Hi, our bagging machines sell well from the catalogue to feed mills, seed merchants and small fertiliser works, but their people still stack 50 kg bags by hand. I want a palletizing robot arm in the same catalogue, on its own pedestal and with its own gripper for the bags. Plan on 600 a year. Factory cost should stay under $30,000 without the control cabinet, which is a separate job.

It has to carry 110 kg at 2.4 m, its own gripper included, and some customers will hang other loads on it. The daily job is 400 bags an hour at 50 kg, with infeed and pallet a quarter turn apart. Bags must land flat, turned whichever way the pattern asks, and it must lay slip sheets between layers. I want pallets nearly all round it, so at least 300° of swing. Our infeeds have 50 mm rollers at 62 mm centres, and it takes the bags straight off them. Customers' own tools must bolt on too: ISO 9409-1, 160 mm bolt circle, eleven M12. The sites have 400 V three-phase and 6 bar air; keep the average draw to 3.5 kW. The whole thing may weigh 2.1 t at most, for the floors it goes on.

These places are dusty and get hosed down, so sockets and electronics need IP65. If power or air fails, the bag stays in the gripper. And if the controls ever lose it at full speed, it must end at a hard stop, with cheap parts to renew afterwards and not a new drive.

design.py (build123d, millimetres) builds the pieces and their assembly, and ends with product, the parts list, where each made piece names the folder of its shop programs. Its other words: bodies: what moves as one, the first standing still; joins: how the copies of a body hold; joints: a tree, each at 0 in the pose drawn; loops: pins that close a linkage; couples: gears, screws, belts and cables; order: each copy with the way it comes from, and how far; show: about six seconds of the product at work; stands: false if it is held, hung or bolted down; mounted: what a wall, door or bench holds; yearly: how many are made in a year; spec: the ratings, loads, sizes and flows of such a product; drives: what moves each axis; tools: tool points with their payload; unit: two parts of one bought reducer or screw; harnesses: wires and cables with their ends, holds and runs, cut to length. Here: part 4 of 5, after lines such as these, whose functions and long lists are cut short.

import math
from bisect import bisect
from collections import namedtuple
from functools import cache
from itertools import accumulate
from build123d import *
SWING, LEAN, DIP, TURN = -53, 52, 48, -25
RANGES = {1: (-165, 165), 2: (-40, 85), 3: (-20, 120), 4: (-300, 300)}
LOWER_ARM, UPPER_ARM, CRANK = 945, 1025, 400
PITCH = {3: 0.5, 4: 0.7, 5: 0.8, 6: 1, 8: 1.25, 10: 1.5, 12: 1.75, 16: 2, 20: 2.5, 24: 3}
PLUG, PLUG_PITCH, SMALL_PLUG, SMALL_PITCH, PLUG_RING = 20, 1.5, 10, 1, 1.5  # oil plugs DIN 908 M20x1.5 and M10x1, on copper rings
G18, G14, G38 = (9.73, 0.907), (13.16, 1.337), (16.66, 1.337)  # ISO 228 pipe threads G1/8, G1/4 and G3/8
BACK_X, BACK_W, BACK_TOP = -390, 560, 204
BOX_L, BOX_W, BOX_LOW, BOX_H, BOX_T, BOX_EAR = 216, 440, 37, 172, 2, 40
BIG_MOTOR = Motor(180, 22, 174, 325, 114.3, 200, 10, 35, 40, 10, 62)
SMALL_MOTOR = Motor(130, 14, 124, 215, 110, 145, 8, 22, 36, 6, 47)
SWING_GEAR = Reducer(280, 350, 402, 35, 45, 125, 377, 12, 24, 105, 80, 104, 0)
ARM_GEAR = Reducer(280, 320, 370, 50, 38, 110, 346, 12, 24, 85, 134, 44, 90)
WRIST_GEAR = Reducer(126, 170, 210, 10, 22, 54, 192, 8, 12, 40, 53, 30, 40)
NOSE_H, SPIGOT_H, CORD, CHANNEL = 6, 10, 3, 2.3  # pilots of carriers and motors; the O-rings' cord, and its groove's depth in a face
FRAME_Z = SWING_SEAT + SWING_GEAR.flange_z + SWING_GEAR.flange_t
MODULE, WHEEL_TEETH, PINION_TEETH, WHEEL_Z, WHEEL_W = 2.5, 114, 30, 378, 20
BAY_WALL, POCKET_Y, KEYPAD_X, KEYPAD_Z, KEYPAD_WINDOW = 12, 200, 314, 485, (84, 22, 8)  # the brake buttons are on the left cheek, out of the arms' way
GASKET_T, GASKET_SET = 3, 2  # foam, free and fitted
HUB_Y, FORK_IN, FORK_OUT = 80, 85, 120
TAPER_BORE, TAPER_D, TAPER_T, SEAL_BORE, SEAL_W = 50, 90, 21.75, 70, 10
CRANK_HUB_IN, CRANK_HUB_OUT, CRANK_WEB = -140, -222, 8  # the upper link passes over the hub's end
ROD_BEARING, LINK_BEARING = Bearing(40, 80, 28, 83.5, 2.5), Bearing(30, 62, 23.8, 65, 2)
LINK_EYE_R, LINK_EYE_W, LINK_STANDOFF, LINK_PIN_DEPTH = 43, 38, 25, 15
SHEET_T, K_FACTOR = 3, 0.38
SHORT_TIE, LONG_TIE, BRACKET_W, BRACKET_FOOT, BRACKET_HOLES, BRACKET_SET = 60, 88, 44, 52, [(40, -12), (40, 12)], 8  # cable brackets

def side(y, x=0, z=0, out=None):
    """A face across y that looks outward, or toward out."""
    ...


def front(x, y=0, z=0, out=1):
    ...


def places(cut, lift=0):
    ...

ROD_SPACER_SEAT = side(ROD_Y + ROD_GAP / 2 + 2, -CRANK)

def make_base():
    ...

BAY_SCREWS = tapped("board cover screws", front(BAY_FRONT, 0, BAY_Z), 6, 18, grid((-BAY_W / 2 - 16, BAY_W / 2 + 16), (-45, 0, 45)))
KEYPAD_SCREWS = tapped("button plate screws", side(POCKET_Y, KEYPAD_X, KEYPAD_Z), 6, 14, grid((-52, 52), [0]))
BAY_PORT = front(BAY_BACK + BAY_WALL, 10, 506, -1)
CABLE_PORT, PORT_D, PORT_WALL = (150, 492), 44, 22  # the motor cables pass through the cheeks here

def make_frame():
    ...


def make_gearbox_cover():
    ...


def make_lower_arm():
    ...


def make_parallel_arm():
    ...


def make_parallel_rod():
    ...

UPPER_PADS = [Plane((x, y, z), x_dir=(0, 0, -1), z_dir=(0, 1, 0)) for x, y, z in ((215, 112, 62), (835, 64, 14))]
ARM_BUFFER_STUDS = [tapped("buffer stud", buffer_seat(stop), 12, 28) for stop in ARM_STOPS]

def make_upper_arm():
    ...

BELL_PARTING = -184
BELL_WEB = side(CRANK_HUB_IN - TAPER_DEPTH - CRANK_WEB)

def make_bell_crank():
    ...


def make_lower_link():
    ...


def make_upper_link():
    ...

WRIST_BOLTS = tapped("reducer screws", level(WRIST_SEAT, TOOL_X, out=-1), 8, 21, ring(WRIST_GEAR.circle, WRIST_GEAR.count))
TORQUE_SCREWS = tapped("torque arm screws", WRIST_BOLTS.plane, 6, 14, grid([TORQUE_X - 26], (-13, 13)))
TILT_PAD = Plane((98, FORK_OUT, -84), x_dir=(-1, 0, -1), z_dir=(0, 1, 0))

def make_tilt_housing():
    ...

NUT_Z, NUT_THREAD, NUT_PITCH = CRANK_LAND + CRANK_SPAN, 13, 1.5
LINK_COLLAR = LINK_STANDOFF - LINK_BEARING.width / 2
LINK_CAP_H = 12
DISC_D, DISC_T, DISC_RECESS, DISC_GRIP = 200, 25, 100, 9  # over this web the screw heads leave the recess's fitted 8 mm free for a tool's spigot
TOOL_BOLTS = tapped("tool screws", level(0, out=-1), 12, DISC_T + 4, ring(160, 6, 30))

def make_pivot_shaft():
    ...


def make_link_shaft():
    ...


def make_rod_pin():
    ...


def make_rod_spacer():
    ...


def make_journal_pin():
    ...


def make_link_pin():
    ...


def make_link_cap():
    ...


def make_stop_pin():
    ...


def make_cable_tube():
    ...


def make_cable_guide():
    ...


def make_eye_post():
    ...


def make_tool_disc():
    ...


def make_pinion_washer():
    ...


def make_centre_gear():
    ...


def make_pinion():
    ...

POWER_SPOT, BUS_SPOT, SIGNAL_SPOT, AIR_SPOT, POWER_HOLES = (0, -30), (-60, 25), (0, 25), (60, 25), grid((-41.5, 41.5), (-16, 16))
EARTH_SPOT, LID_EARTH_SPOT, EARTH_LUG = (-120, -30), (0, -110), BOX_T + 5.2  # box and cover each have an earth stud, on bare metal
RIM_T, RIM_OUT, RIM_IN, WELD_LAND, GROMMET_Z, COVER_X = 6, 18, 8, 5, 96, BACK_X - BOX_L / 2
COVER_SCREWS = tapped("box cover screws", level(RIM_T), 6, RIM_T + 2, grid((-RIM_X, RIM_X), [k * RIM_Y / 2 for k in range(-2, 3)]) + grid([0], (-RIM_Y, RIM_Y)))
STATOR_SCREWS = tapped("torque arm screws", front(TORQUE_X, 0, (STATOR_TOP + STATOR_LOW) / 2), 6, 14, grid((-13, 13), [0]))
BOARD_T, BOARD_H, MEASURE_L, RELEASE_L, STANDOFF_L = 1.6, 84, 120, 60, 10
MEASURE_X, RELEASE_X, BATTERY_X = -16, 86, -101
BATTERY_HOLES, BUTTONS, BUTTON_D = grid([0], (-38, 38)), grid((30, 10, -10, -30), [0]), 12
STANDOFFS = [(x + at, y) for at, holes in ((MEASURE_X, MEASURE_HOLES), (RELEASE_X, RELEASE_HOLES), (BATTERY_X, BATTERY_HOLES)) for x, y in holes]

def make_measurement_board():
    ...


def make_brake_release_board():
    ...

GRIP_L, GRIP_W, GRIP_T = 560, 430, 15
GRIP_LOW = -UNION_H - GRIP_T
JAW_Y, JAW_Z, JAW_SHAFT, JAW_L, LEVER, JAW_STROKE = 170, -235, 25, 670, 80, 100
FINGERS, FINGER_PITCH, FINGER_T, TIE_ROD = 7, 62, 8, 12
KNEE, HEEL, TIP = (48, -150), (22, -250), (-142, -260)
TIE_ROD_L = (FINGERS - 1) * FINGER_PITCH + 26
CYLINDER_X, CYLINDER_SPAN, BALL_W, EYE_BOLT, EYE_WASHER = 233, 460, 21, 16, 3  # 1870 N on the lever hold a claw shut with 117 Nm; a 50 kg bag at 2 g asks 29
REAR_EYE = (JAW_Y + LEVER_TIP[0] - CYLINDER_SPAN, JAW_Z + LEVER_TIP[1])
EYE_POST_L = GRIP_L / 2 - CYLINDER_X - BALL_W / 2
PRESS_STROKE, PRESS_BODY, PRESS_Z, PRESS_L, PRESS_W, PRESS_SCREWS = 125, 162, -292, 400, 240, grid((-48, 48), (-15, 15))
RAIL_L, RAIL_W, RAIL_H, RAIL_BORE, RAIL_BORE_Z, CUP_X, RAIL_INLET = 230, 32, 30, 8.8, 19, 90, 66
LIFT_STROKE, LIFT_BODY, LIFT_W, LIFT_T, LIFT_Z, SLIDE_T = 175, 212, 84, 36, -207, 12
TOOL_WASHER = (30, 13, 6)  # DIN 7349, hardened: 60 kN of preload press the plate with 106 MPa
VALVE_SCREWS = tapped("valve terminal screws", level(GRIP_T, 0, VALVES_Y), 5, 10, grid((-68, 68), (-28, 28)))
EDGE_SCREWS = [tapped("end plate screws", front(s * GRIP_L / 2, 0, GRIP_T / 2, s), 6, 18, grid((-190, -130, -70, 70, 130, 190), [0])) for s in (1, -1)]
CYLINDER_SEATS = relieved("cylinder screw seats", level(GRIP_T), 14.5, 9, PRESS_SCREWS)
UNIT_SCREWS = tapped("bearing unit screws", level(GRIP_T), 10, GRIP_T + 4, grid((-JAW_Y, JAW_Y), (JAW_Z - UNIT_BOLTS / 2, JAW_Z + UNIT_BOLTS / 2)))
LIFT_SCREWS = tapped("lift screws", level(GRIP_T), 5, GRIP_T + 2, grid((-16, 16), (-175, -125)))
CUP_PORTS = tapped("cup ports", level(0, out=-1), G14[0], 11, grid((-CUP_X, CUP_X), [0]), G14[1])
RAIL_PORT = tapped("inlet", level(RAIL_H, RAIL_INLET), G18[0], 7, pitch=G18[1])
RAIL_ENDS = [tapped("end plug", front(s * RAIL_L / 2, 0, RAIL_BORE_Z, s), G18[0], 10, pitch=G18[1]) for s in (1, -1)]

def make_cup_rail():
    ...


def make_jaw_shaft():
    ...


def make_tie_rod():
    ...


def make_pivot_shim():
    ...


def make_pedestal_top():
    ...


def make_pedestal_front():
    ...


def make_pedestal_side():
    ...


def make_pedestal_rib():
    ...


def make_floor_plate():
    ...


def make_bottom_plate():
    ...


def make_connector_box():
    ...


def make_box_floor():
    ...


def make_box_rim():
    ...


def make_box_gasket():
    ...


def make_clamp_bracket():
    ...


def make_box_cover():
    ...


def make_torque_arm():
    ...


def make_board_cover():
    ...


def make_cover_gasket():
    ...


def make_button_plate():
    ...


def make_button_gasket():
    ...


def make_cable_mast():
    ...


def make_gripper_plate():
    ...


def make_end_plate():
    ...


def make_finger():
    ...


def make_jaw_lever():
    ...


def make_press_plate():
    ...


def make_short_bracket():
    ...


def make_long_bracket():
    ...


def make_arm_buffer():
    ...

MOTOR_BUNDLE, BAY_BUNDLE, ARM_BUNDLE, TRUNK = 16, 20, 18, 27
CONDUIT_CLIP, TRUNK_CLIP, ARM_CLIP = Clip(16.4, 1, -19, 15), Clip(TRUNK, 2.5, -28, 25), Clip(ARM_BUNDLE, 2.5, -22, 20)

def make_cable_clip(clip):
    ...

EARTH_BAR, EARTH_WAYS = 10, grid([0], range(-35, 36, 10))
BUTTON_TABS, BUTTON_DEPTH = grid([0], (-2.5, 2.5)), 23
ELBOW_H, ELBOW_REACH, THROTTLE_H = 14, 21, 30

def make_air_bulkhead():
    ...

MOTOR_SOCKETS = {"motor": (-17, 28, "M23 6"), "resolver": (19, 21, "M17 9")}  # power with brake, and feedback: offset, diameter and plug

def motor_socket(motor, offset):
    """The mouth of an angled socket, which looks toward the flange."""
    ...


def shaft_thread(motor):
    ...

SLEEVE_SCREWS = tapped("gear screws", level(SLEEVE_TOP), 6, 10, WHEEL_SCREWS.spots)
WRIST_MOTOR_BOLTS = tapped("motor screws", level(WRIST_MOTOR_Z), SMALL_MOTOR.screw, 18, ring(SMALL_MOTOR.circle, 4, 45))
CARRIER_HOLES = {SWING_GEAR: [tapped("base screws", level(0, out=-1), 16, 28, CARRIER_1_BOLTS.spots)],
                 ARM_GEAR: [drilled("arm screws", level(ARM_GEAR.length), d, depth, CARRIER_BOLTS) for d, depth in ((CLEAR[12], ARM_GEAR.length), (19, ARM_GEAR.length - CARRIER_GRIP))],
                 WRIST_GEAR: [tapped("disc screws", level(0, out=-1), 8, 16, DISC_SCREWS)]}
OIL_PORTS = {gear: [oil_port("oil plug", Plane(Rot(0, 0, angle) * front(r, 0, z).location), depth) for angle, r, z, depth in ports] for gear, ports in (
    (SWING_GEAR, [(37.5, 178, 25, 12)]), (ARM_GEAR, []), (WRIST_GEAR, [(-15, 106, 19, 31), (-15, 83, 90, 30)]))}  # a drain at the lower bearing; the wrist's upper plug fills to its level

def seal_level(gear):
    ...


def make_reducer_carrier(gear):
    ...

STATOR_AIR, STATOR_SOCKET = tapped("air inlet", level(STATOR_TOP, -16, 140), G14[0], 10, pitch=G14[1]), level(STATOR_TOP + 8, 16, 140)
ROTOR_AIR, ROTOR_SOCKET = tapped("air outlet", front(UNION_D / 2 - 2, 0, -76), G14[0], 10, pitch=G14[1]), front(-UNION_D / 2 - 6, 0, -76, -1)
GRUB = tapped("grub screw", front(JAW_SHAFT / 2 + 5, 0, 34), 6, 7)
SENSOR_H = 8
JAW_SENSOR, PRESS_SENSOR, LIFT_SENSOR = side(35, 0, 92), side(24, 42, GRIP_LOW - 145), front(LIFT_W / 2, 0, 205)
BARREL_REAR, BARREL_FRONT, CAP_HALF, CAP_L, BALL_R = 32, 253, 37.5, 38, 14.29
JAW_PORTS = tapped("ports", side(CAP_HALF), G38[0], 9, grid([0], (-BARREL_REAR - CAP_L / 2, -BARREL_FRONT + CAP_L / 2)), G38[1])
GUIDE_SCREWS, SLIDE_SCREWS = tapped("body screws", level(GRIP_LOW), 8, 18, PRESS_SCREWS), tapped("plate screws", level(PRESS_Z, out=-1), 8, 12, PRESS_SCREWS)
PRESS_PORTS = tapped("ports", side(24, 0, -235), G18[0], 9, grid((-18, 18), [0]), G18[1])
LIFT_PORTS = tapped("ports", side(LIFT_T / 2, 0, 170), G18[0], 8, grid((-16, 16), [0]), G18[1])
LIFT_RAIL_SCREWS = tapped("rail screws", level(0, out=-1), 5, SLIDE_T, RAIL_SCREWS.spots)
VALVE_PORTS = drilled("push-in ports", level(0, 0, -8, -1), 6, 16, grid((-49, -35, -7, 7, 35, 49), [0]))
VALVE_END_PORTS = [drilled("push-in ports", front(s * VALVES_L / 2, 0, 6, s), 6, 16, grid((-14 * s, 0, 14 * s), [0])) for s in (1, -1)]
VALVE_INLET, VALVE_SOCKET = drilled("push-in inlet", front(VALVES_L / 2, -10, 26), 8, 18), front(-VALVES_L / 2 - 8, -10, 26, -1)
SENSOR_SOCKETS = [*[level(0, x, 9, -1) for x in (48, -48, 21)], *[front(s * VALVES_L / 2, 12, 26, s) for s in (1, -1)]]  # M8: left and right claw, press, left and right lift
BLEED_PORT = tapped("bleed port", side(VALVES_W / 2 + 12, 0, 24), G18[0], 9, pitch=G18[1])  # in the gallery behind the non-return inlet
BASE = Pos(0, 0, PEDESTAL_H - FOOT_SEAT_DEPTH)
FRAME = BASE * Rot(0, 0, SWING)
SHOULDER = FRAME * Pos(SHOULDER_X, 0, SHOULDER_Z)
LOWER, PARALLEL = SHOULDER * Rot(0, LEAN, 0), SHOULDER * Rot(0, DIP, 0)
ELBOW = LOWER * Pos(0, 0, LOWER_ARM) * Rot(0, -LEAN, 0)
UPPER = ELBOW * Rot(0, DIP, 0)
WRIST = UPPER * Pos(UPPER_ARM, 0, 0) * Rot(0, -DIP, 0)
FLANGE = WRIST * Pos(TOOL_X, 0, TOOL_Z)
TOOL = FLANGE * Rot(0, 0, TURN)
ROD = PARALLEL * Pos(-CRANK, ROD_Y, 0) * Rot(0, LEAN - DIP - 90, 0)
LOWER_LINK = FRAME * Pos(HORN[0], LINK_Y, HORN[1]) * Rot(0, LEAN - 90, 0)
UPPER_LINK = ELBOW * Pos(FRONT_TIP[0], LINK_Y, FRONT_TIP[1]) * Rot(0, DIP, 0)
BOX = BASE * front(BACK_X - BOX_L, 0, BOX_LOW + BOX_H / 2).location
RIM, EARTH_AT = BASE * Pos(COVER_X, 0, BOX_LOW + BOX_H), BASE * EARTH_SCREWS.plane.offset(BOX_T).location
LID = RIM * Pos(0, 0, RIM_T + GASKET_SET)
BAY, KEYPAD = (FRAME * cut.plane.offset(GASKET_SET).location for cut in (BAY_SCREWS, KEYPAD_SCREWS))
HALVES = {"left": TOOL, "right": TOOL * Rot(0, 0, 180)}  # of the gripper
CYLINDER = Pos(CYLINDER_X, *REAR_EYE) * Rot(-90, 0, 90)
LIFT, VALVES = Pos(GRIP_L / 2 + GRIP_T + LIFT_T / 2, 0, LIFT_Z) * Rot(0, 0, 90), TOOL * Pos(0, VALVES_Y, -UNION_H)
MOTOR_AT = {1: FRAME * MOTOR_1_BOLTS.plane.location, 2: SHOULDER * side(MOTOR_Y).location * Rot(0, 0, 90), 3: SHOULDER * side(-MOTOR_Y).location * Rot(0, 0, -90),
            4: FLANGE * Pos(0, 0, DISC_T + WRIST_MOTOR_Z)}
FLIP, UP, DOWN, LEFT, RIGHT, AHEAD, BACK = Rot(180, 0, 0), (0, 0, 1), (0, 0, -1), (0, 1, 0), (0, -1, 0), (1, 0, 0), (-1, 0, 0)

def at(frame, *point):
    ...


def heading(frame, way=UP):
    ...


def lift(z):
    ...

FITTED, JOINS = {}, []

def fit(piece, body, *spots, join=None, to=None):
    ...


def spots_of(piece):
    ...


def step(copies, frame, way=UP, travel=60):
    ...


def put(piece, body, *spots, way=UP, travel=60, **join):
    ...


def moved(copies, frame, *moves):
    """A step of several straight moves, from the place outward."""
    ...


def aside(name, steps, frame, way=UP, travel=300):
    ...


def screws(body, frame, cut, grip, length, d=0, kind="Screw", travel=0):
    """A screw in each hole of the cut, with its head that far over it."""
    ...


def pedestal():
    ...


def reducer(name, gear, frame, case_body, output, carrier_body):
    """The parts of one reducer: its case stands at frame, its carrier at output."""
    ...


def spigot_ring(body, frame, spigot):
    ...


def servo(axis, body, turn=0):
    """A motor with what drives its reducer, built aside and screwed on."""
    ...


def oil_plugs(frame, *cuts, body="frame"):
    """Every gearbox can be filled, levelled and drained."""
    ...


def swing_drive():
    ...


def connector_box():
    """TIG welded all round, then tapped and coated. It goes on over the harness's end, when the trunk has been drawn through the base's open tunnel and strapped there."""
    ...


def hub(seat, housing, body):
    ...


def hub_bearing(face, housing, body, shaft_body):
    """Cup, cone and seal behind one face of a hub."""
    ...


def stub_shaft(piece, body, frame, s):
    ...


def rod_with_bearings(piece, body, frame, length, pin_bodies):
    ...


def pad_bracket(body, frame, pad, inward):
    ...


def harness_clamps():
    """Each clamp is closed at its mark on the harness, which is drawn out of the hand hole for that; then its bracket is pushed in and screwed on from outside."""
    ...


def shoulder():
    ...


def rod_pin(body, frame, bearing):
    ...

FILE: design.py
def upper_arm():
    rod = rod_with_bearings("Parallel rod", "parallel rod", ROD, LOWER_ARM, ("parallel arm", "upper arm"))
    rod += [put("Rod spacer", body, frame * ROD_SPACER_SEAT.location, way=DOWN) for body, frame in (("parallel arm", PARALLEL), ("upper arm", UPPER))]
    arm = [put("Upper arm", "upper arm", UPPER), *[move for s in (1, -1) for move in hub_bearing(UPPER * side(s * HUB_Y, UPPER_ARM).location, "Upper arm-1", "upper arm", "tilt housing")],
           *pad_bracket("upper arm", UPPER, UPPER_PADS[0], True), *pad_bracket("upper arm", UPPER, UPPER_PADS[1], False),
           *[put("Arm buffer", "upper arm", UPPER * stud.plane.location, travel=80) for stud in ARM_BUFFER_STUDS]]
    return [{"group": "parallel rod", "steps": rod}, moved(["@parallel rod"], LOWER, (0, -2.5, 0), (0, 0, 200)), *rod_pin("parallel arm", PARALLEL, 2),
            {"group": "upper arm", "steps": arm}, moved(["@upper arm"], LOWER, (0, 2.5, 0), (0, 0, 250)),
            *stub_shaft("Pivot shaft", "upper arm", UPPER, 1), *stub_shaft("Link shaft", "upper arm", UPPER, -1), *rod_pin("upper arm", UPPER, 3),
            put("Tilt housing", "tilt housing", WRIST, way=DOWN, travel=300), *stub_shaft("Pivot shaft", "tilt housing", WRIST, 1), *stub_shaft("Pivot shaft", "tilt housing", WRIST, -1),
            *pad_bracket("tilt housing", WRIST, TILT_PAD, False)]


def linkage():
    outer, nut = ELBOW * BELL_WEB.location, UPPER * side(-FORK_OUT - NUT_Z).location
    crank = [put("Bell crank", "bell crank", ELBOW), *hub_bearing(ELBOW * side(CRANK_HUB_IN, out=1).location, "Bell crank-1", "bell crank", "upper arm"), hub(outer, "Bell crank-1", "bell crank")]
    steps = [*aside("bell crank", crank, ELBOW, RIGHT, 100), put("Taper bearing cone", "upper arm", outer), put("Shaft nut", "upper arm", nut),
             put("End cap", "bell crank", ELBOW * side(CRANK_HUB_OUT).location * FLIP, way=DOWN, join="press", to="Bell crank-1")]
    for piece, frame, length, bodies in (("Lower link", LOWER_LINK, LOWER_ARM, ("frame", "bell crank")), ("Upper link", UPPER_LINK, UPPER_ARM, ("bell crank", "tilt housing"))):
        seats = [(body, frame * side(LINK_STANDOFF, x, out=-1).location) for body, x in zip(bodies, (0, length))]
        steps += [put("Link pin", body, seat) for body, seat in seats] + aside(piece.lower(), rod_with_bearings(piece, piece.lower(), frame, length, bodies), frame, RIGHT, 60)
        for body, seat in seats:
            cap = seat * lift(LINK_COLLAR + LINK_BEARING.width)
            steps += [put("Link cap", body, cap), put("Screw M12x80", body, cap * lift(LINK_CAP_H), travel=90)]
    return steps

def wrist_drive():
    output, turning = FLANGE * lift(DISC_T), TOOL * lift(DISC_T)
    unit = [{"put": reducer("Wrist reducer", WRIST_GEAR, output, "tilt housing", turning, "tool")}, spigot_ring("tilt housing", output * lift(seal_level(WRIST_GEAR)), WRIST_GEAR.body)]
    return [*aside("reducer 4", unit, FLANGE, DOWN, 120), screws("tilt housing", WRIST, WRIST_BOLTS, WRIST_GEAR.flange_t, 40), *servo(4, "tilt housing"),
            *oil_plugs(output, *OIL_PORTS[WRIST_GEAR], body="tilt housing"),
            put("Tool disc", "tool", TOOL, way=DOWN), screws("tool", turning, CARRIER_HOLES[WRIST_GEAR][0], DISC_GRIP, 20),
            put("Torque arm", "tilt housing", WRIST * WRIST_BOLTS.plane.location), screws("tilt housing", WRIST, TORQUE_SCREWS, SHEET_T, 12, kind="Button screw")]


def claw(name):
    """Fingers and lever are TIG welded to the shaft in a jig, and the tie rod to the fingers."""
    body, across = name + " jaw", lambda x: HALVES[name] * front(x, JAW_Y, JAW_Z).location
    shaft = put("Jaw shaft", body, across(0))
    welded = dict(join="weld", to=shaft["put"][0], travel=JAW_L)
    fingers = [put("Finger", body, across((k - FINGERS // 2) * FINGER_PITCH - FINGER_T / 2), **welded) for k in range(FINGERS)]
    tie = put("Tie rod", body, across(0) * Pos(*KNEE), travel=TIE_ROD_L + 10)
    JOINS.extend([finger["put"][0], tie["put"][0], "weld"] for finger in fingers)
    return aside(body, [shaft, *fingers, tie, put("Jaw lever", body, across(CYLINDER_X + BALL_W / 2 + EYE_WASHER), **welded)], TOOL, BACK, 80)


def gripper_end(name, other):
    plate = HALVES[name] * front(GRIP_L / 2).location
    steps = [put("End plate", "tool", plate), screws("tool", HALVES[name] * lift(GRIP_LOW), EDGE_SCREWS[0], GRIP_T, 30)]
    for jaw, y in ((name, JAW_Y), (other, -JAW_Y)):
        unit = plate * Pos(y, JAW_Z, GRIP_T) * Rot(0, 0, 90)
        steps.append(step(fit("Bearing unit housing", "tool", unit) + fit("Bearing unit insert", jaw + " jaw", unit * Rot(0, 0, -math.copysign(90, y))), unit))
    return [*steps, screws("tool", plate, UNIT_SCREWS, 12, 25)]


def jaw_cylinder(name):
    frame, jaw = HALVES[name] * CYLINDER, name + " jaw"
    rear, tip = (HALVES[name] * front(CYLINDER_X, REAR_EYE[0] + y, REAR_EYE[1]).location for y in (0, CYLINDER_SPAN))
    unit = [*fit("Jaw cylinder barrel", name + " barrel", frame), *fit("Jaw cylinder rod", name + " piston", frame), *fit("Jaw cylinder ball", "tool", rear), *fit("Jaw cylinder ball", jaw, tip)]
    outside = rear * lift(BALL_W / 2 + EYE_POST_L + GRIP_T)
    ports = put("Claw throttle", name + " barrel", *[frame * spot for spot in places(JAW_PORTS)])
    return [*aside(name + " cylinder", [{"put": unit}, ports], HALVES[name], BACK, 12),
            put("Eye post", "tool", rear * lift(BALL_W / 2), way=BACK), put("Screw M16x100", "tool", rear * lift(-BALL_W / 2) * FLIP, travel=104),
            put("Washer M16", "tool", outside), put("Stiff nut M16", "tool", outside * lift(EYE_WASHER)),
            put("Washer M16", jaw, tip * lift(BALL_W / 2), way=AHEAD), put("Stiff nut M16", jaw, tip * lift(BALL_W / 2 + EYE_WASHER + FINGER_T), way=AHEAD),
            put("Screw M16x55", jaw, tip * lift(-BALL_W / 2) * FLIP, travel=59)]


def cup_lift(name):
    frame, body = HALVES[name] * LIFT, name + " cups"
    rail = frame * Rot(0, 0, 0 if name == "left" else 180)  # both inlets lie on the valve terminal's side
    steps = [{"put": [*fit("Lift cylinder body", "tool", frame), *fit("Lift cylinder slide", body, frame)]},
             put("Throttle", "tool", *[frame * spot for spot in places(LIFT_PORTS)]),
             put("Cup rail", body, rail * lift(-RAIL_H), way=DOWN), screws(body, frame, LIFT_RAIL_SCREWS, RAIL_H, 40)]
    rail *= lift(-RAIL_H)
    steps += [*[put("Rail plug", body, rail * end.plane.location) for end in RAIL_ENDS], put("Hose elbow", body, rail * RAIL_PORT.plane.location * Rot(0, 0, -60 if name == "left" else 60)),
              *[step(fit("Suction cup stem", body, rail * Pos(x, y)) + fit("Suction cup", body, rail * Pos(x, y)), rail, DOWN) for x, y in CUP_PORTS.spots]]
    return [*aside(name + " lift", steps, HALVES[name], AHEAD, 80), screws("tool", HALVES[name] * front(GRIP_L / 2).location, LIFT_SCREWS, LIFT_T, 50)]


def gripper():
    plate, press = TOOL * lift(GRIP_LOW), TOOL * lift(PRESS_Z - SHEET_T)
    union = [{"put": fit("Rotary union rotor", "tool", TOOL) + fit("Rotary union stator", "tilt housing", FLANGE)},
             put("Hose fitting 8", "tilt housing", FLANGE * STATOR_AIR.plane.location), put("Hose fitting 8", "tool", TOOL * ROTOR_AIR.plane.location)]
    top = [put("Gripper plate", "tool", plate), step(fit("Press cylinder body", "tool", TOOL) + fit("Press cylinder slide", "press", TOOL), TOOL, DOWN),
           screws("tool", TOOL, GUIDE_SCREWS, GRIP_T - CYLINDER_SEATS.depth, 20), put("Throttle", "tool", *[TOOL * spot for spot in places(PRESS_PORTS)]),
           put("Valve terminal", "tool", VALVES), screws("tool", plate, VALVE_SCREWS, 12, 20), put("Bleed valve", "tool", VALVES * BLEED_PORT.plane.location)]
    return [*aside("rotary union", union, TOOL, DOWN, 80), *aside("gripper top", top, TOOL, DOWN, 80),
            put("Washer M12", "tool", *[TOOL * spot for spot in places(TOOL_BOLTS, -GRIP_LOW)]), screws("tool", TOOL, TOOL_BOLTS, TOOL_WASHER[2] - GRIP_LOW, 140),
            screws("tilt housing", FLANGE, STATOR_SCREWS, SHEET_T, 12, kind="Button screw"),
            put("Press plate", "press", press, way=DOWN), screws("press", TOOL, SLIDE_SCREWS, SHEET_T, 12, kind="Button screw"),
            *gripper_end("left", "right"), *claw("left"), *claw("right"), *gripper_end("right", "left"),
            *[put("Set screw", body, spot * GRUB.plane.location, travel=10) for body, spot in FITTED["Bearing unit insert"]], *jaw_cylinder("left"), *jaw_cylinder("right"),
            *cup_lift("left"), *cup_lift("right")]


def covers():
    seat = SHEET_T - STANDOFF_L
    boards = [put("Board cover", "frame", BAY), put("Standoff", "frame", *[BAY * Pos(x, y, SHEET_T) * FLIP for x, y in STANDOFFS], way=DOWN, join="press", to="Board cover-1"),
              put("Measurement board", "frame", BAY * Pos(MEASURE_X, 0, seat) * FLIP), put("Brake release board", "frame", BAY * Pos(RELEASE_X, 0, seat) * FLIP),
              put("Battery", "frame", BAY * Pos(BATTERY_X, 0, seat) * FLIP), put("Screw M3x6", "frame", *[BAY * Pos(x, y, seat - BOARD_T) * FLIP for x, y in STANDOFFS])]
    buttons = [put("Button plate", "frame", KEYPAD), put("Brake button", "frame", *[KEYPAD * Pos(x, y, SHEET_T) for x, y in BUTTONS]),
               put("Brake button nut", "frame", *[KEYPAD * Pos(x, y) * FLIP for x, y in BUTTONS])]
    stud = LID * Pos(*LID_EARTH_SPOT, BOX_T)
    lid = [put("Box cover", "base", LID), put("Earth stud", "base", stud), *[put("Nut M6", "base", stud * FLIP * lift(z)) for z in (BOX_T, EARTH_LUG + 1)]]
    return [put("Button gasket", "frame", KEYPAD * lift(-GASKET_SET)), *aside("buttons", buttons, KEYPAD, travel=45), screws("frame", FRAME, KEYPAD_SCREWS, GASKET_SET + SHEET_T, 16, kind="Button screw"),
            put("Cover gasket", "frame", BAY * lift(-GASKET_SET)), *aside("boards", boards, BAY, travel=140),
            screws("frame", FRAME, BAY_SCREWS, GASKET_SET + SHEET_T, 16, kind="Button screw", travel=140),
            put("Box gasket", "base", RIM * lift(RIM_T)), *aside("box cover", lid, LID, travel=45), screws("base", RIM, COVER_SCREWS, GASKET_SET + BOX_T, 12, kind="Button screw")]


ORDER = [*pedestal(), *swing_drive(), *shoulder(), *upper_arm(), *linkage(), *wrist_drive(), *gripper(), *harness_clamps(), *connector_box(), *covers()]

# Supply, all from the controller's cabinet, whose two-channel stop circuit cuts the drives and lets the brakes fall:
#   400 V three-phase from four drives, 19 A for each of motors 1 to 3 and 6 A for motor 4, and 2.5 times that for tenths of a second: power socket, then a screened cable a phase to each large motor's power plug, and one of four cores to motor 4.
#   Earth: from the socket's leading contact to the earth bar on the base, and from there one conductor a terminal to each motor, to the box and to its cover.
#   24 V 3.2 A for the brakes, fused there at 4 A, and the controller's release line: power socket to the brake release board, then one pair to each brake and to each button.
#   24 V 0.2 A and RS-422: bus socket to the measurement board, which reads each resolver and winding thermistor by screened twisted pairs on a plug of their own; 7.2 V from its battery.
#   Wake lead: an optocoupler on the brake release board wakes the measurement board whenever a brake has current, so that turns are counted with the controller off.
#   24 V 0.4 A, fused there at 1 A, IO-Link, and air at 6 bar: tool socket and bulkhead, through the rotary union, to the valve terminal, which reports air, vacuum and all five cylinders' strokes.
#   The cylinders' valves are bistable: without current nothing moves, and the non-return inlet keeps the air, so that no bag drops. The lockable bleed valve lets it out before a jam is cleared.
#   A throttle on each of the ten ports meters the outgoing air: 400 mm/s on lifts and press (0.11 and 0.31 J into their end cushions) and 300 on the claws.
# The motors' power plugs are rated 630 V 28 A, with a leading earth and a gland with a hole for each cable; their cables' screens are clamped in the glands and on the socket's frame
# Through axis 1 the cables lie loose, side by side. The trunk is laid straight and its clamp is closed with the frame swung to 0 and held on its gauge pin, so that it twists 165 degrees each way:
# 305 degrees a metre if the 540 mm along the axis take it all. The single-core motor cables bear 380, the thickest of the others 310; the hose is a braided one, for 360.
MOTOR_AMPS, BRAKE_AMPS = {1: 19, 2: 19, 3: 19, 4: 6}, {1: 0.9, 2: 0.9, 3: 0.9, 4: 0.5}
BUS_NETS, BRAKE_NETS = ["+24V", "GND", "TX+", "TX-", "RX+", "RX-"], ["+24V_BRAKE", "RELEASE", "0V_BRAKE"]
TOOL_NETS = ["+24V_TOOL", "+24V_VALVES", "0V_TOOL", "IO_LINK", "0V_VALVES"]
WAKE_NETS = ["WAKE", "GND"]
THERMISTORS = ["PTC1", "PTC2", "PTC3", "PTC4", "GND"]  # one loop through the four windings
COLOURS = ["white", "brown", "green", "yellow", "grey", "pink", "blue", "red", "screen"]


def resolver_nets(axis):
    return ["EXC+", "EXC-", f"SIN{axis}+", f"SIN{axis}-", f"COS{axis}+", f"COS{axis}-", *THERMISTORS[axis - 1:axis + 1], "GND"]


def cable(kind, start, end, nets, first=1, last=1, amps=0.05):
    return {"kind": kind, "from": start, "to": end, "cores": [[net, str(first + k), str(last + k), COLOURS[k], amps] for k, net in enumerate(nets)]}


def motor_cores(axis):
    """Net, terminal in the connector box, pin of the motor's plug, colour and amps."""
    phases = [(f"{phase}{axis}", f"power.{3 * axis + k - 2}", pin, colour, MOTOR_AMPS[axis]) for k, (phase, pin, colour) in enumerate(zip("UVW", "126", ("brown", "black", "grey")))]
    return [*phases, ("PE", f"earth.{axis}", "3", "green-yellow", 0)]


def motor_mm2(axis):
    return 1 if axis == 4 else 4


def motor_tails(axis):
    return [[net, terminal, f"box.{4 * axis + k - 3}", f"{motor_mm2(axis)} mm2 PTFE 600 V {colour}", amps] for k, (net, terminal, _, colour, amps) in enumerate(motor_cores(axis))]


def motor_cables(axis):
    cores = [[net, str(4 * axis + k - 3), *rest] for k, (net, _, *rest) in enumerate(motor_cores(axis))]
    jackets = [cores] if axis == 4 else [[core] for core in cores]
    return [*[{"kind": f"{len(inside)}x{motor_mm2(axis)}{' screened' * (inside[0][0] != 'PE')} PTFE torsion robot cable", "from": "box", "to": f"motor {axis}", "cores": inside} for inside in jackets],
            {"kind": "2x0.5 robot cable", "from": "brakes", "to": f"motor {axis}",
             "cores": [[f"BRAKE{axis}", str(4 + axis), "4", "white", BRAKE_AMPS[axis]], [BRAKE_NETS[2], str(8 + axis), "5", "brown", BRAKE_AMPS[axis]]]},
            cable("8x0.14 screened twisted-pair robot cable", "resolvers a" if axis < 3 else "resolvers b", f"resolver {axis}", resolver_nets(axis), 1 if axis % 2 else 10)]


def hose(d, start, end, kind="PU hose"):
    return {"kind": f"{kind} {d}x{d - 2}", "d": d, "from": start, "to": end}


def port(copy, frame, height=0, by="fitting", **more):
    return {"on": copy, "by": by, "at": at(frame, 0, 0, height), "out": heading(frame), **more}


def strap(copy, bundle, along=LEFT):
    """A cable strap round a bracket's rung, with the bundle behind its leg."""
    piece, k = copy.split("-")
    frame = spots_of(piece)[int(k) - 1]
    return {"tie": copy, "at": at(frame, -bundle / 2, 0, SHORT_TIE if piece == "Short bracket" else LONG_TIE), "along": heading(frame, along)}


def air_line(name, start, end, length, *via, d=6):
    return {"name": name, "ends": {"a": start, "b": end}, "runs": [["a", length, *via, "b"]], "cables": [hose(d, "a", "b")]}


def clipped(copy, spot, clip, along=RIGHT):
    return {"by": copy, "at": at(spot, clip.x, 0, clip.d / 2 + clip.t), "along": heading(spot, along)}


def motor_plug(axis, offset, plug):
    lid, motor = ("Wrist motor lid-1", SMALL_MOTOR) if axis == 4 else (f"Motor lid-{axis}", BIG_MOTOR)
    return port(lid, MOTOR_AT[axis] * Pos(motor_socket(motor, offset)) * FLIP, 0, plug)


def sensor_lead(socket, name, cylinder, sensor, length, *via):
    piece, k = cylinder.split("-")
    cores = [[TOOL_NETS[0], "1", "1", "brown", 0.02], [TOOL_NETS[2], "2", "3", "blue", 0.02], [name.upper().replace(" ", "_"), "3", "4", "black", 0.02]]
    return {"name": name + " sensor lead", "ends": {"a": port(cylinder, spots_of(piece)[int(k) - 1] * sensor.location, SENSOR_H, "lead"),
                                                    "b": port("Valve terminal-1", VALVES * socket.location, 0, "M8 4", keyed="numbered sleeve")},
            "runs": [["a", length, *via, "b"]], "cables": [{"kind": "3x0.14 robot cable", "from": "a", "to": "b", "cores": cores}]}


VALVE_ENDS = [port("Valve terminal-1", VALVES * spot) for cut in (VALVE_PORTS, *VALVE_END_PORTS) for spot in places(cut)]
FITTINGS, CLAW_FITTINGS = ([port(f"{piece}-{k}", spot, THROTTLE_H) for k, spot in enumerate(spots_of(piece), 1)] for piece in ("Throttle", "Claw throttle"))
ELBOWS = [port(f"Hose elbow-{k}", spot * front(ELBOW_REACH, 0, ELBOW_H).location) for k, spot in enumerate(spots_of("Hose elbow"), 1)]
HARNESSES = [
    {"name": "Robot harness", "after": "@rotary union",
     "ends": {"power": port("Power socket-1", BOX * Pos(*POWER_SPOT), 14, "heavy-duty 16", amps=40, fitted_in_place=True), "bus": port("Bus socket-1", BOX * Pos(*BUS_SPOT), 15, "M12 8"),
              "tool": port("Tool socket-1", BOX * Pos(*SIGNAL_SPOT), 15, "M12 5"), "air": port("Air bulkhead-1", BOX * Pos(*AIR_SPOT), 20),
              "box": {"by": "strip", "at": at(BASE, BACK_X - 35, 0, GROMMET_Z), "along": heading(BASE, AHEAD)},
              "earth": port("Earth bar-1", EARTH_AT * Pos(*EARTH_WAYS[2]), EARTH_BAR, "ferrule", pins={str(k): at(EARTH_AT, *way, EARTH_BAR) for k, way in enumerate(EARTH_WAYS[:5], 1)}),
              "link": {"board": "Measurement board-1", "ref": "J1"}, "brakes": {"board": "Brake release board-1", "ref": "J1"},
              "resolvers a": {"board": "Measurement board-1", "ref": "J2", "keyed": "black housing"}, "resolvers b": {"board": "Measurement board-1", "ref": "J3", "keyed": "white housing"},
              **{f"{name} {axis}": motor_plug(axis, offset, plug) for axis in MOTOR_AT for name, (offset, _, plug) in MOTOR_SOCKETS.items()},
              "union": port("Rotary union stator-1", FLANGE * STATOR_SOCKET.location, 0, "M12 5"), "union air": port("Hose fitting 8-1", spots_of("Hose fitting 8")[0], 21)},
     "holds": {"grommet": {"by": "Box grommet-1", "at": at(BASE, BACK_X, 0, GROMMET_Z), "along": AHEAD},
               "base": strap("Short bracket-1", TRUNK), "mast": clipped("Trunk clamp-1", spots_of("Trunk clamp")[0], TRUNK_CLIP),
               "fan": {"at": at(FRAME, 128, 8, 600), "along": DOWN}, "bay": {"by": "Bay grommet-1", "at": at(FRAME * BAY_PORT.location, 0, 0, BAY_WALL), "along": heading(FRAME, AHEAD)},
               **{name: {"by": f"Cable bush-{k}", "at": at(spot, 0, 0, PORT_WALL), "along": heading(spot)} for k, (name, spot) in enumerate(zip(("left", "right"), spots_of("Cable bush")), 1)},
               "roof": strap("Short bracket-2", ARM_BUNDLE, UP), **{f"lower {k}": clipped(f"Arm clamp-{k}", spot, ARM_CLIP) for k, spot in enumerate(spots_of("Arm clamp"), 1)},
               "upper 1": strap("Long bracket-1", ARM_BUNDLE), "upper 2": strap("Short bracket-3", ARM_BUNDLE), "tilt": strap("Short bracket-4", ARM_BUNDLE)},
     "runs": [["power", 120, "box"], ["bus", 165, "box"], ["tool", 150, "box"], ["air", 195, "box"], {"via": ["earth", 245, at(BASE, -480, -90, 110), "box"], "cover": "ties"},
              ["box", 35, "grommet", 132, "base", 860, at(BASE, -85, 0, 42), at(BASE, -2, 0, 110), at(BASE, 0, 0, 250), at(FRAME, 0, 4, 450), "mast"], {"via": ["mast", 265, at(FRAME, 64, 8, 724), "fan"], "cover": "ties"},
              ["fan", 170, "bay"], ["bay", 195, "link"], ["bay", 182, "resolvers a"], ["bay", 170, "resolvers b"], ["bay", 190, "brakes"],
              {"via": ["fan", 320, at(FRAME, 50, 55, 510), "motor 1"], "cover": "braid"}, ["fan", 370, at(FRAME, 70, 135, 510), "resolver 1"],
              {"via": ["fan", 240, "left", 405, "motor 2"], "cover": "braid"}, ["left", 410, "resolver 2"], {"via": ["fan", 250, "right", 405, "motor 3"], "cover": "braid"}, ["right", 420, "resolver 3"],
              {"via": ["fan", 230, at(FRAME, 185, 14, 540), "roof", 478, at(SHOULDER, -10, 35, 0), at(LOWER, -12, 60, 170), "lower 1", 365, "lower 2", 545, at(LOWER, -18, 0, 830), at(UPPER, 30, 0, 30), "upper 1",
                       665, at(UPPER, 320, 20, 88), at(UPPER, 480, 15, 54), at(UPPER, 605, 62, 30), "upper 2", 375, at(WRIST, 0, 165, 25), "tilt"], "cover": "braid"},
              {"via": ["tilt", 415, at(WRIST, 230, 165, -125), at(WRIST, 298, 60, -122), "motor 4"], "cover": "braid"}, ["tilt", 375, at(WRIST, 225, 165, -115), at(WRIST, 298, 80, -100), "resolver 4"],
              ["tilt", 210, "union"], ["tilt", 210, "union air"]],
     "wires": [["PE", "power.16", "earth.5", "4 mm2 green-yellow"], *[wire for axis in MOTOR_AT for wire in motor_tails(axis)]],
     "cables": [*[entry for axis in MOTOR_AT for entry in motor_cables(axis)], cable("3x0.75 torsion robot cable", "power", "brakes", BRAKE_NETS, 13, 1, 3.2),
                cable("6x0.25 screened twisted-pair torsion robot cable", "bus", "link", BUS_NETS, amps=0.2), cable("5x0.34 torsion robot cable", "tool", "union", TOOL_NETS, amps=0.4), hose(8, "air", "union air", "braided torsion PU hose")]},
    {"name": "Box earth lead", "after": "Earth screw-2",
     "ends": {"bar": port("Earth bar-1", EARTH_AT * Pos(*EARTH_WAYS[5]), EARTH_BAR, "ferrule"), "stud": {"on": "Earth stud-1", "by": "ring M6", "at": at(BOX, *EARTH_SPOT, EARTH_LUG), "out": RIGHT, "row": AHEAD}},
     "runs": [["bar", 250, "stud"]], "wires": [["PE", "bar.1", "stud.1", "4 mm2 green-yellow"]]},
    {"name": "Cover earth lead", "after": "Earth screw-2",
     "ends": {"bar": port("Earth bar-1", EARTH_AT * Pos(*EARTH_WAYS[6]), EARTH_BAR, "ferrule"),
              "stud": {"on": "Earth stud-2", "by": "ring M6", "at": at(LID, *LID_EARTH_SPOT, BOX_T - EARTH_LUG), "out": LEFT, "row": DOWN}},
     "runs": [["bar", 360, at(BASE, -440, -60, 175), at(BASE, -470, 20, 185), "stud"]], "wires": [["PE", "bar.1", "stud.1", "4 mm2 flex green-yellow"]]},
    {"name": "Button harness", "after": "@buttons",
     "ends": {"board": {"board": "Brake release board-1", "ref": "J2"},
              **{f"button {axis}": port(f"Brake button-{axis}", spot * FLIP, BUTTON_DEPTH, "solder", pins={str(k): at(spot, *tab, -BUTTON_DEPTH) for k, tab in enumerate(BUTTON_TABS, 1)})
                 for axis, spot in enumerate(spots_of("Brake button"), 1)}},
     "holds": {"fork": {"at": at(KEYPAD, 0, 0, -70), "along": heading(KEYPAD)}},
     "runs": [{"via": ["board", 110, "fork"], "cover": "ties"}, *[["fork", 65, f"button {axis}"] for axis in BRAKE_AMPS]],
     "wires": [[net, f"board.{axis + 4 * k}", f"button {axis}.{k + 1}", f"AWG20 {colour}", amps] for axis, amps in BRAKE_AMPS.items() for k, (net, colour) in enumerate(((BRAKE_NETS[0], "red"), (f"BRAKE{axis}", "white")))]},
    {"name": "Battery lead", "after": "Screw M3x6-10",
     "ends": {"pack": port("Battery-1", spots_of("Battery")[0] * Pos(0, -20), 20, "lead", row=heading(BAY, LEFT)), "board": {"board": "Measurement board-1", "ref": "J4"}},
     "runs": [["pack", 55, "board"]], "wires": [["BATTERY", "pack.1", "board.1", "AWG24 red", 0.1], ["GND", "pack.2", "board.2", "AWG24 black", 0.1]]},
    {"name": "Wake lead", "after": "Screw M3x6-10",
     "ends": {"a": {"board": "Brake release board-1", "ref": "J3"}, "b": {"board": "Measurement board-1", "ref": "J5"}},
     "runs": [{"via": ["a", 50, "b"], "cover": "twisted"}], "wires": [[net, f"a.{k}", f"b.{k}", f"AWG26 {colour}", 0.01] for k, (net, colour) in enumerate(zip(WAKE_NETS, ("yellow", "black")), 1)]},
    {"name": "Valve cable", "ends": {"a": port("Rotary union rotor-1", TOOL * ROTOR_SOCKET.location, 0, "M12 5"), "b": port("Valve terminal-1", VALVES * VALVE_SOCKET.location, 0, "M12 5")},
     "runs": [["a", 220, at(TOOL, -198, 70, -76), "b"]], "cables": [cable("5x0.34 robot cable", "a", "b", TOOL_NETS, amps=0.4)]},
    air_line("Supply hose", port("Hose fitting 8-2", spots_of("Hose fitting 8")[1], 21), port("Valve terminal-1", VALVES * VALVE_INLET.plane.location), 250, at(TOOL, 176, 70, -76), d=8),
    *[air_line(f"{name} hose", start, *way) for start, (name, *way) in zip(VALVE_ENDS, [
        ("Right claw shut", CLAW_FITTINGS[2], 180), ("Right claw open", CLAW_FITTINGS[3], 245), ("Press down", FITTINGS[0], 195), ("Press up", FITTINGS[1], 195),
        ("Left claw shut", CLAW_FITTINGS[0], 470), ("Left claw open", CLAW_FITTINGS[1], 245),
        ("Left cups down", FITTINGS[2], 290, at(TOOL, 200, 90, -60)), ("Left cups up", FITTINGS[3], 280, at(TOOL, 215, 105, -60)), ("Left vacuum", ELBOWS[0], 545, at(TOOL, 300, 150, -80), at(TOOL, 410, 110, -140)),
        ("Right cups down", FITTINGS[5], 290, at(TOOL, -200, 90, -55)), ("Right cups up", FITTINGS[4], 280, at(TOOL, -215, 105, -55)), ("Right vacuum", ELBOWS[1], 575, at(TOOL, -300, 150, -80), at(TOOL, -410, 110, -140))])],
    *[sensor_lead(socket, *lead) for socket, lead in zip(SENSOR_SOCKETS, [
        ("Left claw", "Jaw cylinder barrel-1", JAW_SENSOR, 415), ("Right claw", "Jaw cylinder barrel-2", JAW_SENSOR, 170), ("Press", "Press cylinder body-1", PRESS_SENSOR, 210),
        ("Left cups", "Lift cylinder body-1", LIFT_SENSOR, 285), ("Right cups", "Lift cylinder body-2", LIFT_SENSOR, 370, at(TOOL, -260, -60, -10))])],
    {"name": "Gripper control cable",
     "ends": {"a": port("Tool socket-1", spots_of("Tool socket")[0], 4, "M12 5"), "b": {"by": "open", "at": [-400, -800, 10], "out": LEFT}},
     "holds": {f"clip {k}": clipped(f"Cable clip-{k}", spot, CONDUIT_CLIP) for k, spot in enumerate(spots_of("Cable clip"), 1)},
     "runs": [{"via": ["a", 930, at(BASE, -760, -110, 150), at(BASE, -770, -325, 100), at(BASE, -700, -470, 45), at(BASE, -560, -600, 0), "clip 1", 306, "clip 2", 410, "b"], "cover": "white conduit 12"}],
     "cables": [cable("5x0.34 cable", "a", "b", TOOL_NETS, amps=0.4)]}]

# ---------------------------------------------------------------- product
WHITE, GREY, IRON, STEEL, ALLOY, STAINLESS, LIGHT = "#e9e6df paint", "#85888d paint", "ductile iron", "mild steel S235", "alloy steel 42CrMo4", "stainless steel 304", "aluminium 6061-T6"
GEAR_STEEL, SOFT_STEEL, ACETAL, FOAM = "case-hardening steel 16MnCr5", "structural steel S355", "acetal (POM)", "foam"  # the gaskets' foam is closed-cell EPDM
NATURAL_PU = "#d9cfb4 plastic"
MADE = [(IRON, WHITE, ["Base", "Frame", "Lower arm", "Parallel arm", "Parallel rod", "Upper arm", "Bell crank", "Lower link", "Upper link", "Tilt housing"]),
        ("aluminium A356", WHITE, ["Gearbox cover"]), (STEEL, GREY, ["Pedestal top", "Pedestal rib", "Pedestal side", "Pedestal front", "Floor plate"]),
        ("steel DC01", WHITE, ["Connector box", "Box floor", "Box cover", "Board cover", "Button plate"]), (STEEL, WHITE, ["Box rim"]),
        ("steel DC01", "zinc steel", ["Bottom plate", "Short bracket", "Long bracket", "Clamp bracket", "Torque arm"]),
        (STEEL, "zinc steel", ["Cable mast"]), (SOFT_STEEL, "blackened steel", ["Stop pin"]), (ACETAL, "black plastic", ["Cable guide"]), (FOAM, "black rubber", ["Cover gasket", "Button gasket", "Box gasket"]),
        (ALLOY, WHITE, ["Pivot shaft", "Link shaft", "Rod pin"]), (ALLOY, "blackened steel", ["Journal pin", "Link pin", "Tool disc"]),
        ("steel C45", WHITE, ["Link cap"]), ("steel C45", "blackened steel", ["Rod spacer", "Cable tube", "Pinion washer"]), ("steel DC01", "blackened steel", ["Pivot shim"]),
        (GEAR_STEEL, "bright steel", ["Centre gear", "Pinion"]), ("FR4", "green", ["Measurement board", "Brake release board"]),
        (LIGHT, "#3b3c40 anodised aluminium", ["Gripper plate"]), (LIGHT, "anodised aluminium", ["End plate"]), ("aluminium 6063-T6", "anodised aluminium", ["Cup rail"]),
        (STAINLESS, "stainless steel", ["Jaw shaft", "Tie rod", "Finger", "Jaw lever", "Press plate", "Eye post"])]
# The drives are rated at 82% of the motors' torque through these ratios; at full speed, 3840 rpm at most, the large motors make 350 V of the 400.
# Through the parallelograms, weight, gripper and payload ask at most 3600 Nm of axis 2 and 2500 of axis 3
RATIO = {1: 36, 2: 192, 3: 192, 4: 81}


def threads(*cuts):
    return [{"male": False, "d": cut.d, "pitch": cut.pitch, "from": at(spot, 0, 0, 0), "to": at(spot, 0, 0, -cut.depth)} for cut in cuts if cut.kind == "tap" for spot in places(cut)]


def thread(d, pitch, length, male=True):
    return [{"male": male, "d": d, "pitch": pitch, "from": [0, 0, 0], "to": [0, 0, length]}]


def bought(name, material, finish, grams, screwed=(), **more):
    return {"bought": name, "material": material, "finish": finish, "grams": grams, **({"threads": screwed} if screwed else {}), **more}


def unit(prefix, name, parts):
    return {f"{prefix} {part}".strip(): bought(name, *data) for part, data in parts.items()}

def motor_unit(prefix, name, motor, grams):
    looks = {"housing": ("aluminium", WHITE), "stator": ("electrical steel and copper", "copper"), "rotor": ("steel", "bright steel"), "bearing": ("bearing steel", "ground steel"),
             "brake": ("steel", "zinc steel"), "resolver": ("electrical steel and copper", "blackened steel"), "lid": ("aluminium", WHITE), "shaft seal": ("rubber FKM", "black rubber")}
    return unit(prefix, name, {part: (*look, g, threads(shaft_thread(motor)) * (part == "rotor")) for (part, look), g in zip(looks.items(), grams)})


def reducer_unit(prefix, name, gear, grams, inputs):
    case, carrier, disc, crank, bearing, seal = grams
    return unit(prefix, name, {"case": ("steel", WHITE, case, threads(*OIL_PORTS[gear]) + threads(WRIST_MOTOR_BOLTS) * (gear == WRIST_GEAR)), "carrier": ("steel", "blackened steel", carrier, threads(*CARRIER_HOLES[gear])),
                               "disc": ("bearing steel", "ground steel", disc), "crank": ("steel", "bright steel", crank), "main bearing": ("bearing steel", "ground steel", bearing),
                               "oil seal": ("rubber", "black rubber", seal), **inputs})


def bearing_unit(prefix, name, outer, inner):
    return unit(prefix, name, {part: ("bearing steel 100Cr6", "ground steel", grams) for part, grams in (outer, inner)})


PIECES = {
    **{name: {"folder": name.lower().replace(" ", "_"), "material": material, "finish": finish} for material, finish, names in MADE for name in names},
    **{name: {"bought": ("ISO4762 " if name[0] == "S" else "ISO7380 ") + name.split()[-1], "finish": "zinc steel"} for name in FITTED if name.startswith(("Screw", "Button screw"))},
    **{name: {"bought": f"ORING {name.split()[-1]}x{CORD}"} for name in FITTED if name.startswith("O-ring")},
    "Base bolt": {"bought": "ISO4017 M24x80", "finish": "blackened steel"}, "Washer M24": {"bought": "ISO7089 M24", "finish": "blackened steel"}, "Washer M16": {"bought": "ISO7089 M16"},
    "Dowel": {"bought": "ISO2338 20x40"}, "Cover dowel": {"bought": "ISO2338 8x24"}, "Nut M4": {"bought": "ISO4032 M4"}, "Nut M6": {"bought": "ISO4032 M6"}, "Stiff nut M16": {"bought": "ISO7040 M16"},
    "Washer M12": bought("heavy washer DIN 7349 13 x 30 x 6, hardened", "steel", "zinc steel", 27),
    "Earth screw": {"bought": "ISO4762 M6x20", "finish": "zinc steel"}, "Earth stud": {"bought": "ISO7380 M6x16", "finish": "zinc steel"}, "Set screw": {"bought": "ISO4026 M6x5"}, "Standoff": {"bought": f"STANDOFF M3x{STANDOFF_L}"},
    **motor_unit("Motor", "AC servo motor 400 V 7 kW at 3000 rpm, 28 Nm 19 A at stall, peak 70 Nm, to 4000 rpm, with 24 V holding brake, resolver, thermistor and shaft seal",
                 BIG_MOTOR, (4600, 10400, 6900, 370, 3100, 260, 1000, 25)),
    **motor_unit("Wrist motor", "AC servo motor 400 V 2.2 kW at 4500 rpm, 6 Nm 6 A at stall, peak 18 Nm, to 6000 rpm, with 24 V holding brake, resolver, thermistor and shaft seal",
                 SMALL_MOTOR, (1900, 2700, 2000, 130, 950, 190, 500, 17)),
    **reducer_unit("Swing reducer", "hollow cycloidal reducer 36:1, 3100 Nm, with drain port", SWING_GEAR, (17000, 24000, 7000, 1200, 1700, 300),
                   {"input sleeve": ("steel", "bright steel", 1750, threads(SLEEVE_SCREWS)), "input bearing": ("bearing steel", "ground steel", 500)}),
    **reducer_unit("Arm reducer", "cycloidal reducer 192:1, 4400 Nm", ARM_GEAR, (12500, 21000, 5200, 1700, 1400, 120), {"input gear": ("steel", "bright steel", 530)}),
    **reducer_unit("Wrist reducer", "cycloidal reducer 81:1, 400 Nm, with motor flange and oil ports", WRIST_GEAR, (4600, 3000, 800, 280, 280, 40), {"input gear": ("steel", "bright steel", 190)}),
    **bearing_unit("Taper bearing", "taper roller bearing 30210, 50 x 90 x 21.75", ("cup", 178), ("cone", 362)),
    **bearing_unit("Rod bearing", "sealed spherical roller bearing BS2-2208-2RS/C3, 40 x 80 x 28", ("outer ring", 270), ("inner ring", 300)),
    **bearing_unit("Link bearing", "sealed double-row angular contact ball bearing 3206, 30 x 62 x 23.8", ("outer ring", 145), ("inner ring", 145)),
    "Circlip 80": bought("bore circlip DIN 472 80 x 2.5, groove 83.5 x 2.65", "spring steel", "blackened spring steel", 24, flexible=True),
    "Circlip 62": bought("bore circlip DIN 472 62 x 2, groove 65 x 2.15", "spring steel", "blackened spring steel", 11, flexible=True),
    "Pivot seal": bought("rotary shaft seal 70 x 90 x 10, type A, nbr", "rubber", "black rubber", 55), "Tube seal": bought("rotary shaft seal 100 x 120 x 12, type A, nbr", "rubber", "black rubber", 91),
    "End cap": bought("sealing end cap 90 x 10, nbr", "rubber", WHITE, 60), "Shaft nut": bought("self-locking shaft nut KMK10, M50 x 1.5", "steel", "blackened steel", 150, thread(TAPER_BORE, NUT_PITCH, NUT_THREAD, False)),
    "Oil plug": bought("screw plug DIN908 M20x1.5, steel, hexagon socket 10", STEEL, "zinc steel", 42, thread(PLUG, PLUG_PITCH, -14)),
    "Sealing ring": bought("copper sealing ring DIN 7603 20 x 24 x 1.5", "copper", "copper", 2),
    "Small oil plug": bought("screw plug DIN908 M10x1, steel, hexagon socket 5", STEEL, "zinc steel", 7.3, thread(SMALL_PLUG, SMALL_PITCH, -8)),
    "Small sealing ring": bought("copper sealing ring DIN 7603 10 x 13.5 x 1.5", "copper", "copper", 0.8),
    "Rail plug": bought("screw plug DIN908 G1/8, steel, hexagon socket 5, with bonded seal", STEEL, "zinc steel", 7, thread(*G18, -8)),
    "Damper": bought("polyurethane stop buffer 70 x 86, 92 Shore A, stud M10", "rubber", NATURAL_PU, 460, thread(10, PITCH[10], -16)),
    "Buffer": bought("polyurethane block buffer 110 x 50 x 50, 92 Shore A, on a 4 mm plate with two holes for M8", "rubber", NATURAL_PU, 480),
    "Arm buffer": bought("polyurethane stop buffer 100 x 50, 92 Shore A, on a 4 mm plate with stud M12", "rubber", NATURAL_PU, 740, thread(12, PITCH[12], -20)),
    "Thread cap": bought("plastic screw plug M20, hexagon socket 8", "PA6", "white plastic", 5, thread(20, PITCH[20], -10)),
    "Cable bush": bought("slit rubber cable grommet for a 44 mm hole, 22 mm wall", "rubber", "black rubber", 70),
    "Stop sleeve": bought("polyurethane buffer sleeve 65 x 43.5 x 50, 92 Shore A", "rubber", "black rubber", 105),
    "Bay grommet": bought("split sealing grommet IP65 for a 44 mm hole, 12 mm wall, ten cables", "rubber", "black rubber", 45),
    "Box grommet": bought("split sealing grommet IP65 with strain relief for a 44 mm hole, 2 mm wall, seventeen cables", "rubber", "black rubber", 30),
    "Arm clamp": bought(f"rubber-lined P-clip DIN 3016 for {ARM_BUNDLE} mm, band 20 wide", "steel", "zinc steel", 26),
    "Trunk clamp": bought(f"rubber-lined P-clip DIN 3016 for {TRUNK} mm, band 25 wide", "steel", "zinc steel", 47),
    "Earth bar": bought("brass earth bar, eight screw terminals to 6 mm2", "brass", "brass", 135),
    **unit("Brake button", "panel push button 12 mm, momentary, flush, 2 A, IP67",
           {"": (STAINLESS, "stainless steel", 5.8, thread(BUTTON_D, 0.75, -12)), "nut": ("brass", "nickel", 1.1, thread(BUTTON_D, 0.75, 3, False))}),
    "Cable clip": bought("P-clip DIN 3016 for 16 mm conduit, band 15 x 1", "steel", "zinc steel", 11),
    "Power socket": bought("heavy-duty modular panel socket with flange gasket, IP65, size 10B, 500 V, 9 poles 40 A, 6 poles 10 A and leading earth", "aluminium", "grey paint", 190),
    "Bus socket": bought("M12 panel socket, 8 poles, 30 V 2 A", "brass", "nickel", 21, thread(16, 1.5, -15)),
    "Tool socket": bought("M12 panel socket, 5 poles, 60 V 4 A", "brass", "nickel", 21, thread(16, 1.5, -15)),
    "Air bulkhead": bought("push-in bulkhead fitting M16x1.5, 8 mm tube, 10 bar", "brass", "nickel", 40, thread(16, 1.5, -20)),
    "Lock nut M16": bought("hex lock nut M16x1.5, 19 across flats, 2.8 high", "brass", "nickel", 3, thread(16, 1.5, 2.8, False)),
    "Battery": bought("lithium backup battery pack 7.2 V 2.6 Ah, not rechargeable, with fuse, blocking diode and lead", "ABS", "black plastic", 50),
    "Hose fitting 8": bought("push-in pneumatic fitting G1/4, 8 mm tube, straight, 10 bar", "brass", "nickel", 23, thread(*G14, -7)),
    "Throttle": bought("one-way flow control fitting G1/8, meter-out, 6 mm push-in, straight, 10 bar", "brass", "nickel", 24, thread(*G18, -7)),
    "Claw throttle": bought("one-way flow control fitting G3/8, meter-out, 6 mm push-in, straight, 10 bar", "brass", "nickel", 44, thread(*G38, -7)),
    "Bleed valve": bought("lockable residual-pressure release valve G1/8 with silencer, 10 bar", "brass", "nickel", 55, thread(*G18, -7)),
    "Hose elbow": bought("push-in elbow G1/8, 6 mm tube, swivelling, 10 bar", "brass", "nickel", 13, thread(*G18, -6)),
    **unit("Suction cup", "slip-sheet vacuum cup 60 mm with bellows, G1/4 stem, 95 N", {"stem": ("brass", "nickel", 25, thread(*G14, 9.5)), "": ("silicone rubber", "translucent white", 19)}),
    **unit("Rotary union", "rotary union with slip ring for ISO 9409-1-160, clocked by diamond pins, one air passage, 5 poles 24 V 2 A",
           {"rotor": ("aluminium", "anodised aluminium", 6200, threads(ROTOR_AIR)), "stator": ("aluminium", "#2f3442 anodised aluminium", 2600, threads(STATOR_SCREWS, STATOR_AIR))}),
    **unit("Bearing unit", "two-bolt flange bearing, series 205, for a 25 mm shaft", {"housing": ("cast iron", "dark grey paint", 520), "insert": ("bearing steel 100Cr6", "bright steel", 130, threads(GRUB))}),
    **unit("Jaw cylinder", "ISO air cylinder 63 x 100 with end cushions, spherical eyes and stroke sensor, 1870 N at 6 bar",
           {"barrel": ("aluminium", "anodised aluminium", 2000, threads(JAW_PORTS)), "rod": ("chromed steel C45", "chrome", 950), "ball": ("bearing steel", "chrome", 54)}),
    **unit("Press cylinder", "guided air cylinder 32 x 125 with end cushions and stroke sensor, 483 N at 6 bar",
           {"body": ("aluminium", "anodised aluminium", 1900, threads(GUIDE_SCREWS, PRESS_PORTS)), "slide": ("chromed steel C45", "chrome", 1200, threads(SLIDE_SCREWS))}),
    **unit("Lift cylinder", "guided air cylinder 20 x 175 with end cushions and stroke sensor, 188 N at 6 bar",
           {"body": ("aluminium", "anodised aluminium", 1300, threads(LIFT_PORTS)), "slide": ("chromed steel C45", "chrome", 650, threads(LIFT_RAIL_SCREWS))}),
    "Valve terminal": bought("IO-Link valve terminal 24 V 9 W, four bistable 5/2 double-solenoid valves, non-return inlet, vacuum ejector, vacuum and pressure switches, five sensor inputs",
                             "aluminium", "light grey plastic", 1000, threads(BLEED_PORT))}


def hinge(name, on, moves, frame, way=LEFT, point=(0, 0, 0), **more):
    return {"name": name, "type": "hinge", "on": on, "moves": moves, "at": at(frame, *point), "axis": heading(frame, way), **more}


def loop(first, second, frame, *point, way=LEFT):
    return {"between": [first, second], "at": at(frame, *point), "axis": heading(frame, way)}


def travel(axis, pose):
    return [end - pose for end in RANGES[axis]]


def drive(joint, fixed, moving, rated, peak, speed, **more):
    return {"joint": joint, "by": [fixed, moving], "rated": rated, "peak": peak, "speed": speed, **more}


def pose(seconds, swing=0, lean=0, dip=0, turn=0, jaws=0, press=0, cups=0):
    return {"move": {"axis 1": swing, "axis 2": lean, "axis 3": dip, "axis 4": turn, "left claw": jaws, "right claw": jaws, "press": press, "left lift": cups, "right lift": cups}, "seconds": seconds}


JOINTS = [
    hinge("axis 1", "base", "frame", FRAME, UP, (0, 0, FRAME_Z), range=travel(1, SWING)),
    # The controller keeps the angle between the arms within BETWEEN_ARMS, short of their buffers, and the gripper off frame, pedestal and floor.
    hinge("axis 2", "frame", "lower arm", SHOULDER, range=travel(2, LEAN), after={"axis 3": sum(RANGES[2]) / 2 - DIP}),
    hinge("axis 3", "frame", "parallel arm", SHOULDER, range=travel(3, DIP), after={"axis 2": sum(RANGES[3]) / 2 - LEAN}),
    hinge("elbow", "lower arm", "upper arm", ELBOW), hinge("wrist pivot", "upper arm", "tilt housing", WRIST),
    hinge("axis 4", "tilt housing", "tool", FLANGE, UP, range=travel(4, TURN)),
    hinge("crank pin", "parallel arm", "parallel rod", ROD), hinge("bell crank pivot", "upper arm", "bell crank", ELBOW, point=(0, BELL_PARTING, 0)),
    hinge("lower link pin", "frame", "lower link", LOWER_LINK), hinge("upper link pin", "bell crank", "upper link", UPPER_LINK),
    hinge("centre gear", "frame", "centre gear", FRAME, UP, (0, 0, WHEEL_Z)),
    *[hinge(f"rotor {axis}", "tilt housing" if axis == 4 else "frame", f"rotor {axis}", frame, DOWN if axis == 3 else UP) for axis, frame in MOTOR_AT.items()],
    *[joint for name, half in HALVES.items() for joint in (
        hinge(name + " jaw", "tool", name + " jaw", half, AHEAD, (0, JAW_Y, JAW_Z)), hinge(name + " cylinder eye", "tool", name + " barrel", half, AHEAD, (CYLINDER_X, *REAR_EYE)),
        hinge(name + " claw", name + " barrel", name + " piston", half * CYLINDER, DOWN, (0, 0, BARREL_FRONT), type="slide", range=[0, JAW_STROKE]),
        hinge(name + " lift", "tool", name + " cups", half * LIFT, DOWN, type="slide", range=[0, LIFT_STROKE]))],
    hinge("press", "tool", "press", TOOL, DOWN, (0, 0, PRESS_Z), type="slide", range=[0, PRESS_STROKE])]
BODIES = {body: [f"{piece}-{k}" for piece, copies in FITTED.items() for k, (on, _) in enumerate(copies, 1) if on == body] for body in ["base", *[joint["moves"] for joint in JOINTS]]}

if __name__ == "__main__":
    pedestal_top = make_pedestal_top()
    pedestal_rib = make_pedestal_rib()
    pedestal_side = make_pedestal_side()
    pedestal_front = make_pedestal_front()
    floor_plate = make_floor_plate()
    centre_gear = make_centre_gear()
    bottom_plate = make_bottom_plate()
    short_bracket = make_short_bracket()
    frame = make_frame()
    stop_pin = make_stop_pin()
    cable_tube = make_cable_tube()
    base = make_base()
    pinion = make_pinion()
    pinion_washer = make_pinion_washer()
    connector_box_piece = make_connector_box()
    lower_arm = make_lower_arm()
    long_bracket = make_long_bracket()
    parallel_arm = make_parallel_arm()
    journal_pin = make_journal_pin()
    gearbox_cover = make_gearbox_cover()
    parallel_rod = make_parallel_rod()
    rod_spacer = make_rod_spacer()
    upper_arm_piece = make_upper_arm()
    rod_pin_piece = make_rod_pin()
    pivot_shim = make_pivot_shim()
    pivot_shaft = make_pivot_shaft()
    link_shaft = make_link_shaft()
    tilt_housing = make_tilt_housing()
    bell_crank = make_bell_crank()
    link_pin = make_link_pin()
    lower_link = make_lower_link()
    link_cap = make_link_cap()
    upper_link = make_upper_link()
    tool_disc = make_tool_disc()
    torque_arm = make_torque_arm()
    gripper_plate = make_gripper_plate()
    press_plate = make_press_plate()
    cup_rail = make_cup_rail()
    end_plate = make_end_plate()
    jaw_shaft = make_jaw_shaft()
    finger = make_finger()
    tie_rod = make_tie_rod()
    jaw_lever = make_jaw_lever()
    eye_post = make_eye_post()
    board_cover = make_board_cover()
    measurement_board = make_measurement_board()
    brake_release_board = make_brake_release_board()
    box_floor = make_box_floor()
    box_rim = make_box_rim()
    box_gasket = make_box_gasket()
    clamp_bracket = make_clamp_bracket()
    box_cover = make_box_cover()
    cable_guide = make_cable_guide()
    cable_mast_piece = make_cable_mast()
    button_plate = make_button_plate()
    button_gasket = make_button_gasket()
    cover_gasket = make_cover_gasket()
    air_bulkhead = make_air_bulkhead()
    arm_buffer = make_arm_buffer()
    arm_clamp = make_cable_clip(ARM_CLIP)
    arm_reducer_carrier = make_reducer_carrier(ARM_GEAR)
